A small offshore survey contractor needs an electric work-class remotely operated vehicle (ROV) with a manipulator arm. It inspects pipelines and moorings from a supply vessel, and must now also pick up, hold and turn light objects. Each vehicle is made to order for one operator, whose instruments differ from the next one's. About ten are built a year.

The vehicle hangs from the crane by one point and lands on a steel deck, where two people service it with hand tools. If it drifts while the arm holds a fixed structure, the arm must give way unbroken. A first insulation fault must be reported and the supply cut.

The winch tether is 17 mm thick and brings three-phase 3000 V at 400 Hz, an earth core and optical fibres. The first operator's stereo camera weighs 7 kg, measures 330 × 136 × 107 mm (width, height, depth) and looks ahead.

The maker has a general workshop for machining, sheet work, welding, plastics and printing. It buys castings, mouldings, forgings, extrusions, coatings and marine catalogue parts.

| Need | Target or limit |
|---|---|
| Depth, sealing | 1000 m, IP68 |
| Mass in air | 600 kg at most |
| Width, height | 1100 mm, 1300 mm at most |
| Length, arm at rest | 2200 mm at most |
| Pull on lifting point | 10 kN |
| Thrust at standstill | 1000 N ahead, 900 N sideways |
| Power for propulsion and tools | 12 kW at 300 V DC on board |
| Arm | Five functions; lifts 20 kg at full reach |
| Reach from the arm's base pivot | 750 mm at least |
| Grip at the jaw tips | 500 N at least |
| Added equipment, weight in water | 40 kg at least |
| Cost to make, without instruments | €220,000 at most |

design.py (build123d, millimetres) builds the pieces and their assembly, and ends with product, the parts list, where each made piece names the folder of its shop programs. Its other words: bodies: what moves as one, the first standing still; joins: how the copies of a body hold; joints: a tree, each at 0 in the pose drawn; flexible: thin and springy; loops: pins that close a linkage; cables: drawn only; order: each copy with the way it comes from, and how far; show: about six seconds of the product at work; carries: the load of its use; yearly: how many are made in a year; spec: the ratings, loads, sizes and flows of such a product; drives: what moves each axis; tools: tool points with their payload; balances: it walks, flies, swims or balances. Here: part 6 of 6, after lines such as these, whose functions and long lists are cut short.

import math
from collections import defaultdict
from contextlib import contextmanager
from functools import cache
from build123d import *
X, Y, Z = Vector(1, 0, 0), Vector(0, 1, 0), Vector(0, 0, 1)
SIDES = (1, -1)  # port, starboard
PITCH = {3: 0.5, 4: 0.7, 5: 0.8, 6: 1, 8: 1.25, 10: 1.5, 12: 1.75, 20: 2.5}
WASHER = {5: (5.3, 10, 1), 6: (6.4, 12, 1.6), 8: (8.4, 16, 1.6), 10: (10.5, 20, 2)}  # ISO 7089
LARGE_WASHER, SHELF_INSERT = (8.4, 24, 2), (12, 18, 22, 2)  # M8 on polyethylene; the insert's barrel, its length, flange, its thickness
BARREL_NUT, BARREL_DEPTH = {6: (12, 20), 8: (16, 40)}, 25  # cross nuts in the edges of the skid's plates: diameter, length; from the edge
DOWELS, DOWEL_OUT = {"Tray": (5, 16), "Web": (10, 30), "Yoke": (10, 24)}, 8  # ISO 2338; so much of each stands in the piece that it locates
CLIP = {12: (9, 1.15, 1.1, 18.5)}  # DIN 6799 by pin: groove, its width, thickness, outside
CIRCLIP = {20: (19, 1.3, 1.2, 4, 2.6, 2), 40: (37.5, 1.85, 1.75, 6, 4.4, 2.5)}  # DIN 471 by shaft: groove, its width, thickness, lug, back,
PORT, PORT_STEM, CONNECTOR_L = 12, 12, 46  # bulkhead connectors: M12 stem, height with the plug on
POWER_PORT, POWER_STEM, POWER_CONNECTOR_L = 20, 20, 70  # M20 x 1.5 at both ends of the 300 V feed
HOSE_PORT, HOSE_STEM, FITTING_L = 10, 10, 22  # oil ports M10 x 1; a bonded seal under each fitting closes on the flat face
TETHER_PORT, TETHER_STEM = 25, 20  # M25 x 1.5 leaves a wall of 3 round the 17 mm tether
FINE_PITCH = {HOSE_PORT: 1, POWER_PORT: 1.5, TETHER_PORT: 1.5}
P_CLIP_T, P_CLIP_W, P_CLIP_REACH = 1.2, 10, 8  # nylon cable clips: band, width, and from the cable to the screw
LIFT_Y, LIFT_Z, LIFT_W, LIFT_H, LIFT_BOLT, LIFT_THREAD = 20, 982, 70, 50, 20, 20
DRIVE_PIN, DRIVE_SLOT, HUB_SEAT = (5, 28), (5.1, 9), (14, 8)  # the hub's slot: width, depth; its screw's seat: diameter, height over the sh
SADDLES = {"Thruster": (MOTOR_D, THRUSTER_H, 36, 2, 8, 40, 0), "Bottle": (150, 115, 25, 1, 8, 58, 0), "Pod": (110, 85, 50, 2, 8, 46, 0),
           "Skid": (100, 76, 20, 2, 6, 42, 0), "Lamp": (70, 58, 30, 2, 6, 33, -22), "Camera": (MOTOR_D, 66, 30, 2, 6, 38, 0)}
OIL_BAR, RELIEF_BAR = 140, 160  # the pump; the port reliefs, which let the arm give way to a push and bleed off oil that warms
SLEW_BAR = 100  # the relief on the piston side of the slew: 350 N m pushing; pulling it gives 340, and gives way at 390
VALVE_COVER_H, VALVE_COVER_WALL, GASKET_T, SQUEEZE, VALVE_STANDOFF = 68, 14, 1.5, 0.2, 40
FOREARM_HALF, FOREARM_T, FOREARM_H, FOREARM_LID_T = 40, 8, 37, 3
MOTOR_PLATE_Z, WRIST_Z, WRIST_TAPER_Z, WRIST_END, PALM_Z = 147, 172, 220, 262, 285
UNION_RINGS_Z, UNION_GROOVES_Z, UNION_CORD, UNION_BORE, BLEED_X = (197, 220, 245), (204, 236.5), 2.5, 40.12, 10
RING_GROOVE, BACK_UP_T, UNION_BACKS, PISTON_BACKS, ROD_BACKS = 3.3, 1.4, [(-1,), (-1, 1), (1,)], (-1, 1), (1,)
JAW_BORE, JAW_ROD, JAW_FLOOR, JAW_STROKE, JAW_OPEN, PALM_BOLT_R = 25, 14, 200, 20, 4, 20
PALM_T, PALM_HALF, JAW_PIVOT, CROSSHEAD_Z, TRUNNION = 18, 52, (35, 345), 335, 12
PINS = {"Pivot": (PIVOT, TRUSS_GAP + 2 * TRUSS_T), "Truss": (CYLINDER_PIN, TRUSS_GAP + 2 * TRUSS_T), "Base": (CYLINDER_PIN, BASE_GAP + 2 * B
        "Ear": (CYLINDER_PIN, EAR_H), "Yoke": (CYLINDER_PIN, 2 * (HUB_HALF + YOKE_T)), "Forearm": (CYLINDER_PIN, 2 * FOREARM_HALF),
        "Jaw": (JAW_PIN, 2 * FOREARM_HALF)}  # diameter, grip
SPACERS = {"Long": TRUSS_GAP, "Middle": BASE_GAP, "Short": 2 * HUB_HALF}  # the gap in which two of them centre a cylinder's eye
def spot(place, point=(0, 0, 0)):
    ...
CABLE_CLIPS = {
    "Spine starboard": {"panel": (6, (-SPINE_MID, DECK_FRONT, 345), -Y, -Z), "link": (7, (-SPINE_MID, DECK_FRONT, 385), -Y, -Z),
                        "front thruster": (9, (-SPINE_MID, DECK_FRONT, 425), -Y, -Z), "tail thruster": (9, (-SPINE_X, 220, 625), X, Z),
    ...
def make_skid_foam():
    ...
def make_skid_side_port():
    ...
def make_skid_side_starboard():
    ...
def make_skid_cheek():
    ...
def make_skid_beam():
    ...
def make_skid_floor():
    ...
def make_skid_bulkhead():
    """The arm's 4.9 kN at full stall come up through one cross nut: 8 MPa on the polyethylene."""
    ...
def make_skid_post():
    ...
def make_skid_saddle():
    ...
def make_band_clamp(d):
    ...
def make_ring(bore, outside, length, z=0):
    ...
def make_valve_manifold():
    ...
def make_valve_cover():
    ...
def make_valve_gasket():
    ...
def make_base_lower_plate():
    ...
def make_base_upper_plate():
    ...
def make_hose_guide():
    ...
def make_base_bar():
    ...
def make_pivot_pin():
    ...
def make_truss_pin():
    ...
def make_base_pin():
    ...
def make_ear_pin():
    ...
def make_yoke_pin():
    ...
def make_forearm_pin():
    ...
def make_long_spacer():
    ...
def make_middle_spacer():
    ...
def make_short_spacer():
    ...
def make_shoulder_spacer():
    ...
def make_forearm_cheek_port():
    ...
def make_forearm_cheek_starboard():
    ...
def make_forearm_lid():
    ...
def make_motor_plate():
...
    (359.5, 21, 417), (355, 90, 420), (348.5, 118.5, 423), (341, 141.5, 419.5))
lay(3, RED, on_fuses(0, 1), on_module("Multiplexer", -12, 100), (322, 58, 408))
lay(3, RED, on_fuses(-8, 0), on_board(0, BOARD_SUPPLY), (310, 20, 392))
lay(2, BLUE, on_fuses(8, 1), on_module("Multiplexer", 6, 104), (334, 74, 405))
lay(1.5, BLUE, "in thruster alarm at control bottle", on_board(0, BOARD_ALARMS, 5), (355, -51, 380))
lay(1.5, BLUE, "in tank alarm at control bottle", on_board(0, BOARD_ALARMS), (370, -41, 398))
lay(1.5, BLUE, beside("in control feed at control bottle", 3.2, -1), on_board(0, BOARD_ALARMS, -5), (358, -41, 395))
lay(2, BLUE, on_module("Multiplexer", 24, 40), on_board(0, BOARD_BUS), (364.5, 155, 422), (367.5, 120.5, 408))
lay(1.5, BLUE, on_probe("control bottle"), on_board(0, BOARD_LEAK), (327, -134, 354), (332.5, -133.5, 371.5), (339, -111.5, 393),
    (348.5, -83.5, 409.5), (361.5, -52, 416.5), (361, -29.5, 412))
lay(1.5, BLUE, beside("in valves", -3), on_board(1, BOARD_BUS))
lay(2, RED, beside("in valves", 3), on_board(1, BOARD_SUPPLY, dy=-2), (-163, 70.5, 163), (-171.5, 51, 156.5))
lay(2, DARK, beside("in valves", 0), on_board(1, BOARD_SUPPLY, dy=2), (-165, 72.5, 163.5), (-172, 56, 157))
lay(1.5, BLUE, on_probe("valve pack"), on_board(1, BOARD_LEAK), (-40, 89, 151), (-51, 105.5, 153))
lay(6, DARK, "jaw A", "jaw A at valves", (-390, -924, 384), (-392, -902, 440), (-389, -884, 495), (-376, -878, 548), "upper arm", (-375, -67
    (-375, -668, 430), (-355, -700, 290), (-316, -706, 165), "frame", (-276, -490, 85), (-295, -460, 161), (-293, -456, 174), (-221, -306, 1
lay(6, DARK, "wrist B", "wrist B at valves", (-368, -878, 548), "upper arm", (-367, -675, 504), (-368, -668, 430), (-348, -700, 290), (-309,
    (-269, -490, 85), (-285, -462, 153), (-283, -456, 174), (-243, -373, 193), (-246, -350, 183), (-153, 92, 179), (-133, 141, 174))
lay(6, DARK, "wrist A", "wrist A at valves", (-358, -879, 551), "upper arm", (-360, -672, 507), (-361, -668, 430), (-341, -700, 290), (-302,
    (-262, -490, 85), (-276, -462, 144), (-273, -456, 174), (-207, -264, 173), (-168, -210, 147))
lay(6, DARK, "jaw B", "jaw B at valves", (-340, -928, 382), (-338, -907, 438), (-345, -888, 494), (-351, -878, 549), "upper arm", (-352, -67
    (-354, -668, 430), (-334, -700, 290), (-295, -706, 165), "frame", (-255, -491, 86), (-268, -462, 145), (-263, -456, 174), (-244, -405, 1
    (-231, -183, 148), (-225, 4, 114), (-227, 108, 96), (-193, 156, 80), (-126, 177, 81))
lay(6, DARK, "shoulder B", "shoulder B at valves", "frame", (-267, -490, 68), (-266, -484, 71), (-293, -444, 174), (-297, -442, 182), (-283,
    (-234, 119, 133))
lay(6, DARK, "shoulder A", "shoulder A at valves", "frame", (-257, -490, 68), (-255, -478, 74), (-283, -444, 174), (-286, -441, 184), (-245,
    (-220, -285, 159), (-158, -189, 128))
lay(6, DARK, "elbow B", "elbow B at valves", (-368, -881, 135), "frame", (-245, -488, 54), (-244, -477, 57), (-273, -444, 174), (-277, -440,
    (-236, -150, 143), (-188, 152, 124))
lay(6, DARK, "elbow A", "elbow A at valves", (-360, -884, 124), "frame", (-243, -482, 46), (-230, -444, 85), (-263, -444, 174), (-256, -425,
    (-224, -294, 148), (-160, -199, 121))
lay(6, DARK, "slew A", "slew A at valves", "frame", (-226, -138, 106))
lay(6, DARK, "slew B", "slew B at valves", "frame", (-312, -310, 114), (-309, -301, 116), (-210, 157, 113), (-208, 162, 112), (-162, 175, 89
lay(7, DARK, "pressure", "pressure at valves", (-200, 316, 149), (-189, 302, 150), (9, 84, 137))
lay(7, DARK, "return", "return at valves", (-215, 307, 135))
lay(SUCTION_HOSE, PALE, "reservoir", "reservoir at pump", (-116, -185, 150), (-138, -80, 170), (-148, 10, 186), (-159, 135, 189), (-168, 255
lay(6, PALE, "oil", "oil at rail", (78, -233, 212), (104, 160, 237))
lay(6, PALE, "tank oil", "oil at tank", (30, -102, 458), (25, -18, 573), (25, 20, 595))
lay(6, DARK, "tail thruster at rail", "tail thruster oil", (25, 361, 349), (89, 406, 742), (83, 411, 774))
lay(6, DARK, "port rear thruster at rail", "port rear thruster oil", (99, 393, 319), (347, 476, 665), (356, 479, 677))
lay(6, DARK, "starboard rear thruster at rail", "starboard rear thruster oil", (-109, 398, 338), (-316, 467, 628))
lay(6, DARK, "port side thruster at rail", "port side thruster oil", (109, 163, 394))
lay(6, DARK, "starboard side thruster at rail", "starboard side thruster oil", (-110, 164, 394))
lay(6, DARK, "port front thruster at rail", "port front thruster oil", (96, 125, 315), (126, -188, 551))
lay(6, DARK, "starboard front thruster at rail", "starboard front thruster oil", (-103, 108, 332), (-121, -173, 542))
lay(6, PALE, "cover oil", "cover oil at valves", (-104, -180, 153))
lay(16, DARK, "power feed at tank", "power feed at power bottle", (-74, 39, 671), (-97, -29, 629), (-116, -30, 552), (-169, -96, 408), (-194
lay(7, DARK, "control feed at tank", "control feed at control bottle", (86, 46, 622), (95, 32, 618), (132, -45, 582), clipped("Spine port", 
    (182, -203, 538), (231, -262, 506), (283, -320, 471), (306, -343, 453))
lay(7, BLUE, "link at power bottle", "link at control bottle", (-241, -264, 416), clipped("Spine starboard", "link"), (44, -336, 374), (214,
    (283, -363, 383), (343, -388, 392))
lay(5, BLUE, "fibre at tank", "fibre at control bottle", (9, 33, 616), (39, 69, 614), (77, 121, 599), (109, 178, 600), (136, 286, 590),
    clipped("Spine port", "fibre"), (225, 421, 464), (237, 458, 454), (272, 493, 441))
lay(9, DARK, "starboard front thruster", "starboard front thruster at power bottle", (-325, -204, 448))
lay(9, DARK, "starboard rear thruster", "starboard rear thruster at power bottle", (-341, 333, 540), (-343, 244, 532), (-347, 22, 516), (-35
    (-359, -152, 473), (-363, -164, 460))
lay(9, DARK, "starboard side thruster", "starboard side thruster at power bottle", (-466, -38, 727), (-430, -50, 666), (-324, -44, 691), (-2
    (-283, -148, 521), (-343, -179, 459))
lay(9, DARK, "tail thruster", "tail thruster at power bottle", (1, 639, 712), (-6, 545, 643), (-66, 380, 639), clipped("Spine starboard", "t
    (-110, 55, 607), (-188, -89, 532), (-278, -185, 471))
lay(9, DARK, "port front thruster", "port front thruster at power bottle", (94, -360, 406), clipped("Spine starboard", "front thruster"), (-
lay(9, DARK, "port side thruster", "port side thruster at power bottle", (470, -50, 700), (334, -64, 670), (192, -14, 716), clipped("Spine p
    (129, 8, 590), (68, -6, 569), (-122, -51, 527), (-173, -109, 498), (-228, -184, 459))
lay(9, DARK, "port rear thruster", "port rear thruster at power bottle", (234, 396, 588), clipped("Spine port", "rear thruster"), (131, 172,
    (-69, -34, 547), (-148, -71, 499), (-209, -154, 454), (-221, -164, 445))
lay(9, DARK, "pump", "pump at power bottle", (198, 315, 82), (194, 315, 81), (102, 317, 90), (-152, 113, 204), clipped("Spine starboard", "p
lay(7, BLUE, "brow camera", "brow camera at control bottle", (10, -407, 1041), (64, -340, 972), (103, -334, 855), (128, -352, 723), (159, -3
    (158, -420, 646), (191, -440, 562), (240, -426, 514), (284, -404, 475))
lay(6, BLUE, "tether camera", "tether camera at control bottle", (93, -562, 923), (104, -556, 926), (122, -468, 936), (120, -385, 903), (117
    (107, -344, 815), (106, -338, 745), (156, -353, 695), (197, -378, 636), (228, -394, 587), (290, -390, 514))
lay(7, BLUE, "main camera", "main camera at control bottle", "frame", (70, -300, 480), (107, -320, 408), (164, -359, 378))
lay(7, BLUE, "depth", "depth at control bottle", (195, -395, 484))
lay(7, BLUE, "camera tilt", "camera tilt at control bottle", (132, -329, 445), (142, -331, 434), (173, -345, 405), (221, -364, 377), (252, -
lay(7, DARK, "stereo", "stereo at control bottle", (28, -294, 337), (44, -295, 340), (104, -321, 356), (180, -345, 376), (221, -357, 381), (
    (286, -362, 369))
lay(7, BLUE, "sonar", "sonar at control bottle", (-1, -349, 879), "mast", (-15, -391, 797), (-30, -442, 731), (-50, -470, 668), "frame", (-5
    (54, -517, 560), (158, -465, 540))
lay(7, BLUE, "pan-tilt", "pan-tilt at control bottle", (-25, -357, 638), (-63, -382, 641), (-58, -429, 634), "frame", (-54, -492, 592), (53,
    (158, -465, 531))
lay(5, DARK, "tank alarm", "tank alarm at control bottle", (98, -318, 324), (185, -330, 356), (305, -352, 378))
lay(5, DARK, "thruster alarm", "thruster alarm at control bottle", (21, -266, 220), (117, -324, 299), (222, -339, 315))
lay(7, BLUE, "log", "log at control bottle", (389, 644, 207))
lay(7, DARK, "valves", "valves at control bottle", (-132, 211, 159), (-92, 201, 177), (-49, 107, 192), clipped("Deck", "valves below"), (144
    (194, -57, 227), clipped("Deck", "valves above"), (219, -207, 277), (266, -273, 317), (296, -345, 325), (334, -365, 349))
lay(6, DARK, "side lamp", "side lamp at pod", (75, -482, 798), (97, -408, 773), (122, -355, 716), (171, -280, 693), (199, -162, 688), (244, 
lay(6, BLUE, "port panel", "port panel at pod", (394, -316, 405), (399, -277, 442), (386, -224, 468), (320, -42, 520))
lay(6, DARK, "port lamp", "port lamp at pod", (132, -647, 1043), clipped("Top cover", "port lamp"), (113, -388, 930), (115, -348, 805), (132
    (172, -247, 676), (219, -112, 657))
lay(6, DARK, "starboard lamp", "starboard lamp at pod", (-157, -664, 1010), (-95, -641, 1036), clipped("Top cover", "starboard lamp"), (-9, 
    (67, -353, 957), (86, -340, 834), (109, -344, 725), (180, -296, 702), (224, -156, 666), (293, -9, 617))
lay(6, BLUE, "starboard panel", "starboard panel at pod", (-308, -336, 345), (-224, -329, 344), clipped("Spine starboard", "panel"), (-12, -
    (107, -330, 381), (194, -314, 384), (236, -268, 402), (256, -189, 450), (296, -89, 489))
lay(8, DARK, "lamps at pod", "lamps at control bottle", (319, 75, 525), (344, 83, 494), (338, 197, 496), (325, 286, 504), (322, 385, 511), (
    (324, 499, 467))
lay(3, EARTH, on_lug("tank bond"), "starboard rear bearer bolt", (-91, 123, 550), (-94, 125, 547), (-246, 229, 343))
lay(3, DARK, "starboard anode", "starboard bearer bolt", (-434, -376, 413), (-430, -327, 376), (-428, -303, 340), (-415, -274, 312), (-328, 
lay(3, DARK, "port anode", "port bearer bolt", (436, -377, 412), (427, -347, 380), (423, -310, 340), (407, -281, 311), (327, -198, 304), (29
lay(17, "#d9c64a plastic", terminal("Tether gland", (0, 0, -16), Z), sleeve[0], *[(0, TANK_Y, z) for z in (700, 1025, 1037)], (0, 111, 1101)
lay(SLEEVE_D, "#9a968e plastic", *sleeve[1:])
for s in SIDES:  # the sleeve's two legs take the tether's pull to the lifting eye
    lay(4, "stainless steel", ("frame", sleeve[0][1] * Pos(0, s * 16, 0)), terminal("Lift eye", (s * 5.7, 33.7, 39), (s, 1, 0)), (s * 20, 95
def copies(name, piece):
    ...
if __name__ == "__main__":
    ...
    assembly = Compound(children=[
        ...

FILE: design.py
        *copies("Banjo", make_banjo("Banjo")),  # Banjo
        *copies("Motor plate", make_motor_plate()),  # Motor plate
        *copies("Wrist motor", make_wrist_motor()),  # Wrist motor
        *copies("Wrist motor shaft", make_wrist_motor_shaft()),  # Wrist motor shaft
        *copies("Cap screw M6x40", make_screw("ISO4762", 6, 40)),  # Cap screw M6x40
        *copies("Forearm cheek port", make_forearm_cheek_port()),  # Forearm cheek port
        *copies("Forearm cheek starboard", make_forearm_cheek_starboard()),  # Forearm cheek starboard
        *copies("Forearm tie", make_forearm_tie()),  # Forearm tie
        *copies("Button screw M4x16", make_screw("ISO7380", 4, 16)),  # Button screw M4x16
        *copies("Forearm lid", make_forearm_lid()),  # Forearm lid
        *copies("Base lower plate", make_base_lower_plate()),  # Base lower plate
        *copies("Base bar", make_base_bar()),  # Base bar
        *copies("Base upper plate", make_base_upper_plate()),  # Base upper plate
        *copies("Sunk screw M10x35", make_screw("ISO10642", 10, 35)),  # Sunk screw M10x35
        *copies("Base pin", make_base_pin()),  # Base pin
        *copies("Circlip 20", make_circlip(20)),  # Circlip 20
        *copies("Set screw M4x8", make_screw("ISO4026", 4, 8)),  # Set screw M4x8
        *copies("Set screw M4x12", make_screw("ISO4026", 4, 12)),  # Set screw M4x12
        *copies("Set screw M4x20", make_screw("ISO4026", 4, 20)),  # Set screw M4x20
        *copies("Cylinder barrel", make_cylinder_barrel()),  # Cylinder barrel
        *copies("Cylinder rod", make_cylinder_rod()),  # Cylinder rod
        *copies("Cylinder nut", make_cylinder_nut()),  # Cylinder nut
        *copies("Eye bush", make_eye_bush()),  # Eye bush
        *copies("Middle spacer", make_middle_spacer()),  # Middle spacer
        *copies("Ear pin", make_ear_pin()),  # Ear pin
        *copies("Hose guide", make_hose_guide()),  # Hose guide
        *copies("Short spacer", make_short_spacer()),  # Short spacer
        *copies("Yoke pin", make_yoke_pin()),  # Yoke pin
        *copies("Shoulder spacer", make_shoulder_spacer()),  # Shoulder spacer
        *copies("Pivot pin", make_pivot_pin()),  # Pivot pin
        *copies("Long spacer", make_long_spacer()),  # Long spacer
        *copies("Truss pin", make_truss_pin()),  # Truss pin
        *copies("Forearm pin", make_forearm_pin()),  # Forearm pin
        *copies("Skid floor", make_skid_floor()),  # Skid floor
        *copies("Skid beam", make_skid_beam()),  # Skid beam
        *copies("Skid bulkhead", make_skid_bulkhead()),  # Skid bulkhead
        *copies("Skid cheek", make_skid_cheek()),  # Skid cheek
        *copies("Skid post", make_skid_post()),  # Skid post
        *copies("Barrel nut M8", make_barrel_nut(8)),  # Barrel nut M8
        *copies("Barrel nut M6", make_barrel_nut(6)),  # Barrel nut M6
        *copies("Sunk screw M8x50", make_screw("ISO10642", 8, 50)),  # Sunk screw M8x50
        *copies("Sunk screw M6x50", make_screw("ISO10642", 6, 50)),  # Sunk screw M6x50
        *copies("Sunk screw M8x40", make_screw("ISO10642", 8, 40)),  # Sunk screw M8x40
        *copies("Skid side port", make_skid_side_port()),  # Skid side port
        *copies("Skid side starboard", make_skid_side_starboard()),  # Skid side starboard
        *copies("Cap screw M5x12", make_screw("ISO4762", 5, 12)),  # Cap screw M5x12
        *copies("Skid foam", make_skid_foam()),  # Skid foam
        *copies("Valve manifold", make_valve_manifold()),  # Valve manifold
        *copies("Valve", make_valve()),  # Valve
        *copies("Port relief", make_port_relief()),  # Port relief
        *copies("Slew relief", make_port_relief()),  # Slew relief
        *copies("Cap screw M4x30", make_screw("ISO4762", 4, 30)),  # Cap screw M4x30
        *copies("Standoff 40", make_standoff(40)),  # Standoff 40
        *copies("Valve gasket", make_valve_gasket()),  # Valve gasket
        *copies("Valve cover", make_valve_cover()),  # Valve cover
        *copies("Washer M5", make_washer(5)),  # Washer M5
        *copies("Skid saddle", make_skid_saddle()),  # Skid saddle
        *copies("Cap screw M6x25", make_screw("ISO4762", 6, 25)),  # Cap screw M6x25
        *copies("Compensator", make_compensator("Compensator")),  # Compensator
        *copies("Band clamp 100", make_band_clamp(100)),  # Band clamp 100
        *copies("Suction banjo", make_banjo("Suction banjo")),  # Suction banjo
        *copies("Pump", make_pump()),  # Pump
        *copies("Velocity log", make_velocity_log()),  # Velocity log
        *copies("Cap screw M10x60", make_screw("ISO4762", 10, 60)),  # Cap screw M10x60
        *copies("Cap screw M10x35", make_screw("ISO4762", 10, 35)),  # Cap screw M10x35
        *copies("Large washer", make_ring(*LARGE_WASHER)),  # Large washer
    ])


def made(material, finish, *names):
    return {name: {"folder": name.lower().replace(" ", "_"), "material": material, "finish": finish} for name in names}


def bought(name, what, material, finish, grams, threads=()):
    taps = [thread(False, m, point, Vector(point) - Vector(out) * depth, m == HOSE_PORT) for m, point, out, depth in TAPS.get(name, ())]
    return {name: {"bought": what, "material": material, "finish": finish, "grams": grams, **({"threads": taps + list(threads)} if taps or threads else {})}}


def thread(male, m, start, end, fine=False):
    return {"male": male, "d": m, "pitch": (FINE_PITCH if fine else PITCH)[m], "from": numbers(start), "to": numbers(end)}


def stem(m, length, fine=False):
    return [thread(True, m, (0, 0, 0), (0, 0, -length), fine)]


def standard(name, what, finish="stainless steel"):
    return {name: {"bought": what, "finish": finish, **({"material": "stainless steel 316"} if finish == "stainless steel" else {})}}


def both_hands(*names):
    return [f"{name} {side}" for name in names for side in ("port", "starboard")]


ALU, STAINLESS = "aluminium 6061-T6", "stainless steel 316"
BLACK, GREY, ORANGE = "#17181b anodised", "#3b3d40 plastic", "#f2a312 paint"
MOTOR = "frameless brushless motor 80 x 56, 300 V 1.6 kW, 8 N m at 1900 rpm, Hall sensors"
CYLINDER = "stainless hydraulic cylinder 25/14 x 105, eyes with ptfe-lined bronze bushes for 20 mm pins, 210 bar"
PAN_TILT = "oil-filled worm-geared pan and tilt actuator 24 V 20 W with limit switches, three wires an axis"
ROTATOR = "oil-filled worm-geared rotary actuator 24 V 10 W with limit switches, three wires"
ORBITAL = "orbital hydraulic motor OMM 32 with stainless tang shaft and end ports, 40 N m"
SONAR = "multibeam imaging sonar 720 kHz, 24 V 20 W"
STEREO, CAMERA, SMALL_CAMERA = "subsea stereo survey camera 24 V 30 W", "subsea HD zoom camera 24 V 8 W", "subsea colour camera 24 V 3 W"
LAMP, PANEL_LAMP = "subsea LED tube lamp 24 V 40 W", "subsea LED panel lamp, 8 emitters, 24 V 60 W"


def running(turns):
    return {name: 360 * turns for name in THRUSTERS}


product = {
    "name": "Light work-class ROV with five-function arm",
    "yearly": 10,
    "pieces": {
        **made("HDPE", GREY, *both_hands("Side plate", "Skid side"), "Top cover", "Brow", "Bumper", "Skid cheek", "Skid bulkhead"),
        **made("HDPE", "black plastic", "Front leg", "Rear leg", "Deck", "Shelf", "Skid floor", "Camera bar", "Lamp block", "Bottle saddle", "Pod saddle", "Skid saddle"),
        **made("foam", ORANGE, *both_hands("Front foam", "Rear foam"), "Core foam front", "Core foam rear", "Deck foam", "Skid foam"),
        **made(ALU, BLACK, *both_hands("Spine", "Yoke cheek", "Forearm cheek"), "Bearer", "Lift block", "Skid beam", "Skid post", "Lamp saddle", "Camera saddle",
               "Thruster housing", "Thruster cap", "Bottle tube", "Bottle front tube", "Bottle coupling", "Connector lid", "Power lid", "Rear lid", "Pod lid",
               "Pod cup", "Tank tube", "Tank base", "Tank lid", "Instrument bracket", "Sonar plate", "Valve manifold", "Valve cover",
               "Base lower plate", "Base upper plate", "Base bar", "Yoke hub", "Truss web", "Motor plate", "Wrist housing", "Palm", "Upper finger",
               "Lower finger", "Propeller left", "Propeller right"),
        **made(ALU, "#34363a anodised", *both_hands("Truss plate"), "Hose guide"),
        **made(ALU, "aluminium", "Thruster saddle", "Duct strut", "Tray", "Tray wedge"),
        **made("aluminium 5052-H32", "#45474a anodised", "Grille"),
        **made("aluminium 5052-H32", BLACK, "Lamp stirrup", "Camera stirrup", "Forearm lid"),
        **made(STAINLESS, "stainless steel", "Thruster shaft", *[f"{kind} pin" for kind in PINS], "Jaw piston", "Crosshead", "Upper finger bar", "Lower finger bar",
               "Foam insert M6", "Foam insert M8"),
        **made(STAINLESS, "blackened steel", "Wrist spindle"),
        **made("phosphor bronze", "bronze", "Pivot bush", "Wrist bush", "Jaw gland"),
        **made("acetal (POM)", "black plastic", *[f"{kind} spacer" for kind in (*SPACERS, "Shoulder")], "Oil rail"),
        **made("PA6", "black plastic", "Duct"),
        **made("rubber EPDM", "black rubber", "Grille pad"),
        **made("rubber NBR", "black rubber", "Valve gasket"),
        **made("FR4", "green", "Node board"),
        **{name: {"bought": f"{norm} M{m}x{length}", "material": STAINLESS, "finish": "stainless steel"} for name, (norm, m, length) in screw_sizes.items()},
        **standard("Grille washer", "penny washer for M6, 6.4 x 20 x 1.5"),
        **standard("Large washer", "penny washer for M8, 8.4 x 24 x 2"),
        **standard("Lead washer", "extra large washer for M8, 9 x 28 x 3"),
        **standard("Support washer", "stainless support washer for a circlip, 40 x 50 x 2.5"),
        **{f"{kind} dowel": {"bought": f"ISO2338 {d}x{length}", "material": STAINLESS, "finish": "stainless steel"} for kind, (d, length) in DOWELS.items()},
        **{f"Barrel nut M{m}": {"bought": f"stainless barrel nut M{m}, {d} x {length}, slotted", "material": STAINLESS, "finish": "stainless steel",
                                "threads": [thread(False, m, (d / 2, 0, 0), (-d / 2, 0, 0))]} for m, (d, length) in BARREL_NUT.items()},
        **bought("Shelf insert", "flanged stainless insert M8 for plastics, knurled barrel 12 x 18", STAINLESS, "stainless steel", 14,
                 [thread(False, 8, (0, 0, -SHELF_INSERT[1]), (0, 0, SHELF_INSERT[3]))]),
        **bought("Forearm tie", "round stainless spacer 7 x 64, tapped M4 at both ends", STAINLESS, "stainless steel", 17,
                 [thread(False, 4, (0, 0, s * (FOREARM_HALF - FOREARM_T)), (0, 0, s * (FOREARM_HALF - FOREARM_T - 12))) for s in SIDES]),
        **bought("Earth lug", "ring lug M3 with toothed lock washer", "tinned copper", "nickel", 0.2),
        **standard("Drive pin", f"ISO2338 {DRIVE_PIN[0]}x{DRIVE_PIN[1]}"),
        **{f"Washer M{m}": {"bought": f"ISO7089 M{m}", "material": STAINLESS, "finish": "stainless steel"} for m in WASHER},
        **{f"Clip {d}": {"bought": f"DIN6799 {root}", "material": STAINLESS, "finish": "stainless steel"} for d, (root, *_) in CLIP.items()},
        **{f"{name} bearing {ring} ring": {"bought": f"BEARING {size}"} for name, size in (("Nose", 6203), ("Tail", 6201)) for ring in ("inner", "outer")},
        **{f"{name} O-ring": {"bought": f"ORING {bore}x{cord}", "material": "rubber NBR", "finish": "black rubber"} for name, (bore, cord) in O_RINGS.items()},
        **{f"{name} back-up ring": {"bought": f"scarf-cut PTFE back-up ring {O_RINGS[name][0]} x {O_RINGS[name][0] + 4} x {BACK_UP_T}", "material": "PTFE",
                                    "finish": "white plastic", "flexible": True} for name in BACKED},
        **{f"Circlip {d}": {"bought": f"stainless circlip for a {d} mm shaft, {t} thick", "material": "stainless spring steel 301", "finish": "stainless steel",
                            "grams": round(d * t / 14, 1), "flexible": True} for d, (_, _, t, *_) in CIRCLIP.items()},
        **bought("Shaft seal", "rotary shaft seal 15 x 26 x 7, type A, nbr", "rubber", "black rubber", 5.5),
        **bought("Lift eye", "A4 stainless lifting eye M20 for 1200 kg", STAINLESS, "stainless steel", 450, stem(20, 30)),
        **bought("Oil plug", "screw plug M8 with bonded seal, stainless", STAINLESS, "stainless steel", 7, stem(8, 8)),
        **bought("Bleed screw", "screw plug M5 with bonded seal, stainless, 250 bar", STAINLESS, "stainless steel", 3, stem(5, 5)),
        **bought("Vent valve", "subsea pressure relief and vacuum-test valve M12 with face O-ring, opens at 0.5 bar inside", STAINLESS, "stainless steel", 30,
                 stem(PORT, PORT_STEM)),
        **bought("Port relief", f"port relief cartridge M10x1 with make-up check, {RELIEF_BAR} bar, 4 l/min", "steel", "steel", 25, stem(HOSE_PORT, HOSE_STEM, True)),
        **bought("Slew relief", f"port relief cartridge M10x1 with make-up check, {SLEW_BAR} bar, 4 l/min", "steel", "steel", 25, stem(HOSE_PORT, HOSE_STEM, True)),
        **bought("Fill coupling", "self-sealing quick-coupling nipple M10x1 with bonded seal", STAINLESS, "stainless steel", 18, stem(HOSE_PORT, HOSE_STEM, True)),
        **bought("Blanking plug", "subsea blanking plug M12 with face O-ring, stainless", STAINLESS, "stainless steel", 16, stem(PORT, PORT)),
        **bought("Port plug", "screw plug M10x1 with bonded seal, stainless", STAINLESS, "stainless steel", 11, stem(HOSE_PORT, HOSE_PORT, True)),
        **bought("Connector", "wet-mate bulkhead connector M12 with face O-ring, keyed plug and locking sleeve, 600 V, 20 A a pin", STAINLESS, "#c8322a plastic", 60,
                 stem(PORT, PORT_STEM)),
        **bought("Power connector", "wet-mate bulkhead connector M20x1.5 with face O-ring, keyed plug and locking sleeve, three pins for 10 mm2, 600 V, 80 A a pin",
                 STAINLESS, "#c8322a plastic", 240, stem(POWER_PORT, POWER_STEM, True)),
        **bought("Fibre connector", "subsea optical bulkhead connector M12 with face O-ring and keyed plug", STAINLESS, "#c8322a plastic", 60, stem(PORT, PORT_STEM)),
        **bought("Tether gland", "armoured tether termination M25x1.5 with face O-ring, for 17 mm cable", STAINLESS, "stainless steel", 450,
                 stem(TETHER_PORT, TETHER_STEM, True)),
        **bought("Hose fitting", "swivel hose fitting M10x1 with bonded seal, DN3, 250 bar", STAINLESS, "stainless steel", 18, stem(HOSE_PORT, HOSE_STEM, True)),
        **bought("Banjo", "banjo hose fitting M10x1 with bonded seals, DN3, 250 bar", STAINLESS, "stainless steel", 22, stem(HOSE_PORT, HOSE_STEM, True)),
        **bought("Suction banjo", "banjo hose fitting M10x1 with bonded seals, bolt bored 6, for DN8 suction hose", STAINLESS, "stainless steel", 35,
                 stem(HOSE_PORT, HOSE_STEM, True)),
        **{f"Standoff {n}": {"bought": f"brass board pillar M3, {n} high, with a 6 mm stud", "material": "brass", "finish": "brass",
                             "threads": [*stem(3, 6), thread(False, 3, (0, 0, n), (0, 0, n - 7))]} for n in (10, VALVE_STANDOFF)},
        **{f"Band clamp {d}": {"bought": f"worm-drive hose clamp for {d} mm, 12 wide, stainless", "material": STAINLESS, "finish": "stainless steel", "grams": 12 + d // 5,
                               "flexible": True} for d in {size[0] for size in SADDLES.values()}},
        **{f"Cable clip {d}": {"bought": f"nylon P-clip for a {d} mm cable, {P_CLIP_W} wide", "material": "PA6", "finish": "black plastic", "grams": 1}
           for d in {clip[0] for clips in CABLE_CLIPS.values() for clip in clips.values()}},
        **bought("Stator stack", MOTOR, "laminated silicon steel", "steel", 950), **bought("Stator windings", MOTOR, "copper, potted", "copper", 620),
        **bought("Rotor", MOTOR, "steel ring with neodymium magnets", "nickel", 590),
        **bought("Cylinder barrel", CYLINDER, STAINLESS, "stainless steel", 675), **bought("Cylinder rod", CYLINDER, STAINLESS, "chrome", 328),
        **bought("Cylinder nut", CYLINDER, "phosphor bronze", "bronze", 34), **bought("Eye bush", CYLINDER, "phosphor bronze", "bronze", 13),
        **bought("Wrist motor", ORBITAL, "steel", "#17181b paint", 1850), **bought("Wrist motor shaft", ORBITAL, STAINLESS, "stainless steel", 80),
        **bought("Pump", f"oil-filled subsea pump unit 300 V 1.5 kW, 4 l/min at {OIL_BAR} bar, with filter, relief and check valve", "aluminium", BLACK, 9500),
        **bought("Valve", "miniature proportional solenoid valve 4/3 with pilot check valves, 1 l/min, O-rings at its ports, 24 V 12 W, 250 bar", "steel", "steel", 380),
        **bought("Compensator", "spring-loaded oil compensator 0.5 l, 0.5 bar, with level rod and three ports", "acetal", "black plastic", 1700),
        **bought("Alarm compensator", "spring-loaded oil compensator 0.5 l, 0.5 bar, with level rod, two ports and a reed switch that opens at a third full", "acetal",
                 "black plastic", 1720),
        **bought("Star terminal", "insulated terminal post for three leads, 3.6 kV 60 A, on an M5 stud", "PBT-GF30 V0", "#c8322a plastic", 18, stem(5, 8)),
        **bought("Toroid", "toroidal transformer 1730 V to 130 V, 400 Hz, 5 kVA, potted centre", "copper and silicon steel", "copper", 9000),
        **bought("Rectifier", "three-phase bridge rectifier 600 V 75 A", "epoxy on aluminium", "black plastic", 160),
        **bought("Fuse holder", "fuse holder with fuse 10 x 38, 600 V DC 4 A", "PBT-GF30 V0", "black plastic", 25),
        **bought("Main fuse holder", "fuse holder with fuse 14 x 51, 600 V DC 50 A", "PBT-GF30 V0", "black plastic", 55),
        **bought("Insulation monitor", "potted insulation monitor for a floating 300 V DC bus, with leak input, 24 V 1 W, RS485", "epoxy", "black plastic", 80),
        **bought("Branch fuses", "potted five-way electronic fuse and switch 24 V, limits of 12, 6, 5, 4 and 2 A, RS485 with watchdog", "epoxy", "black plastic", 110),
        **bought("Leak probe", "self-adhesive leak probe, two wires", "epoxy", "green plastic", 1),
        **bought("Motor drive", "potted brushless motor drive 300 V 8 A, 14 A peak, with its own 16 A fuse and 60 A through terminals, Hall inputs, RS485",
                 "aluminium", "aluminium", 230),
        **bought("Contactor", "DC contactor 450 V 60 A with fuse, coil 24 V", "plastic", "black plastic", 260),
        **bought("Converter", "DC-DC converter 300 V to 24 V, 600 W", "aluminium", "aluminium", 420),
        **bought("Multiplexer", "fibre multiplexer 24 V 8 W, video, Ethernet and RS485, each port's supply switched and limited", "aluminium", "blue paint", 380),
        **bought("Lamp dimmer", "potted five-channel LED dimmer 24 V 300 W with leak input, RS485, on an M8 stud", "aluminium", "aluminium", 380, stem(8, 12)),
        **bought("Long lead bar", "lead ballast bar 50 x 40 x 450, drilled", "lead", "#8f9297 paint", 9700),
        **bought("Short lead bar", "lead ballast bar 50 x 40 x 150, drilled", "lead", "#8f9297 paint", 3150),
        **bought("Anode", "zinc strap anode 160 x 24", "zinc", "zinc", 230), **bought("Disc anode", "zinc disc anode 40 x 15", "zinc", "zinc", 115),
        **bought("Button anode", "zinc disc anode 25 x 8", "zinc", "zinc", 21),
        **bought("Tilt flange", PAN_TILT, "aluminium", BLACK, 300), **bought("Pan-tilt case", PAN_TILT, "aluminium", "#2c2e32 paint", 3200),
        **bought("Pan flange", PAN_TILT, "aluminium", BLACK, 300),
        **bought("Rotator case", ROTATOR, "aluminium", BLACK, 950), **bought("Rotator flange", ROTATOR, "aluminium", "aluminium", 260),
        **bought("Sonar", SONAR, "aluminium", "black plastic", 3340), **bought("Sonar strap", SONAR, STAINLESS, "stainless steel", 30),
        **bought("Main camera", CAMERA, "titanium", "stainless steel", 2100), **bought("Main camera window", CAMERA, "glass", "clear", 60),
        **bought("Brow camera", SMALL_CAMERA, "aluminium", BLACK, 520), **bought("Brow camera window", SMALL_CAMERA, "glass", "clear", 18),
        **bought("Stereo camera", STEREO, "aluminium", "#26282b paint", 7000), **bought("Stereo dome", STEREO, "glass", "#5d8fb8 plastic", 90),
        **bought("Stereo strap", STEREO, STAINLESS, "stainless steel", 35), **bought("LED panel cheek", PANEL_LAMP, "aluminium", "aluminium", 11),
        **bought("Brow lamp", LAMP, "aluminium", BLACK, 620), **bought("Brow lamp glass", LAMP, "glass", "chrome", 220),
        **bought("Side lamp", "subsea LED spot lamp 24 V 40 W", "aluminium", "#1d2733 paint", 950),
        **bought("LED panel", PANEL_LAMP, "aluminium", BLACK, 780), **bought("LED array", PANEL_LAMP, "epoxy", "#eadf9c plastic", 25),
        **bought("Depth sensor", "depth and heading sensor 24 V 3 W", "aluminium", BLACK, 850),
        **bought("Velocity log", "Doppler velocity log 24 V 5 W", "aluminium", "blue paint", 1600),
    },
    "bodies": dict(bodies),
    "joins": joins,
    "joints": joints,
    "loops": loops,
    "drives": drives,
    "tools": [{"on": "Palm-1", "at": numbers(spot(FOREARM, (0, 0, 402))), "payload_kg": 20}],
    "balances": True,  # it swims

    "cables": cables,
    "order": steps[0],
    "carries": [{"on": ["Deck-1"], "newtons": 500}],
    "spec": {"grams": 475000, "volts": 300, "watts": 12000, "ip": 68,
             "loads": [{"on": "Lift eye-1", "newtons": 10000, "way": numbers(Z), "at": numbers((0, LIFT_Y, LIFT_Z + LIFT_H + 67))},  # twice its weight, on the crane
                       {"on": "Palm-1", "newtons": 200, "way": numbers(-Z), "at": numbers(spot(FOREARM, (0, 0, PALM_Z + PALM_T)))},
                       *[{"in": name, "bar": RELIEF_BAR} for name in ("Wrist spindle-1", "Valve manifold-1")]],
             "flows": [{"of": "oil", "bar": OIL_BAR, "bore": 2, "in": numbers(spot(FOREARM, (0, 10 - FOREARM_H - FOREARM_LID_T, z))),
                        "out": numbers(spot(FOREARM, (0, 10, z)))} for z in UNION_GROOVES_Z]},  # through the rotary union to each side of the jaw's piston
    "show": [{"move": {**running(2), "sonar pan": 20, "camera tilt": -30, "elbow": 60, "jaw": JAW_STROKE - JAW_OPEN}, "seconds": 1.5},
             {"move": {**running(4), "sonar pan": -20, "sonar tilt": 25, "slew": 30, "shoulder": -35, "elbow": 70, "wrist": 90}, "seconds": 1.5},
             {"move": {**running(5), "jaw": -2}, "seconds": 0.8},
             {"move": {**running(7), "sonar pan": 0, "sonar tilt": 0, "slew": -25, "shoulder": 15, "elbow": 30, "wrist": 270}, "seconds": 1.6},
             {"move": {**running(8), "camera tilt": 0, "slew": 0, "shoulder": 0, "elbow": 0, "wrist": 360, "jaw": 0}, "seconds": 1.2}],
}
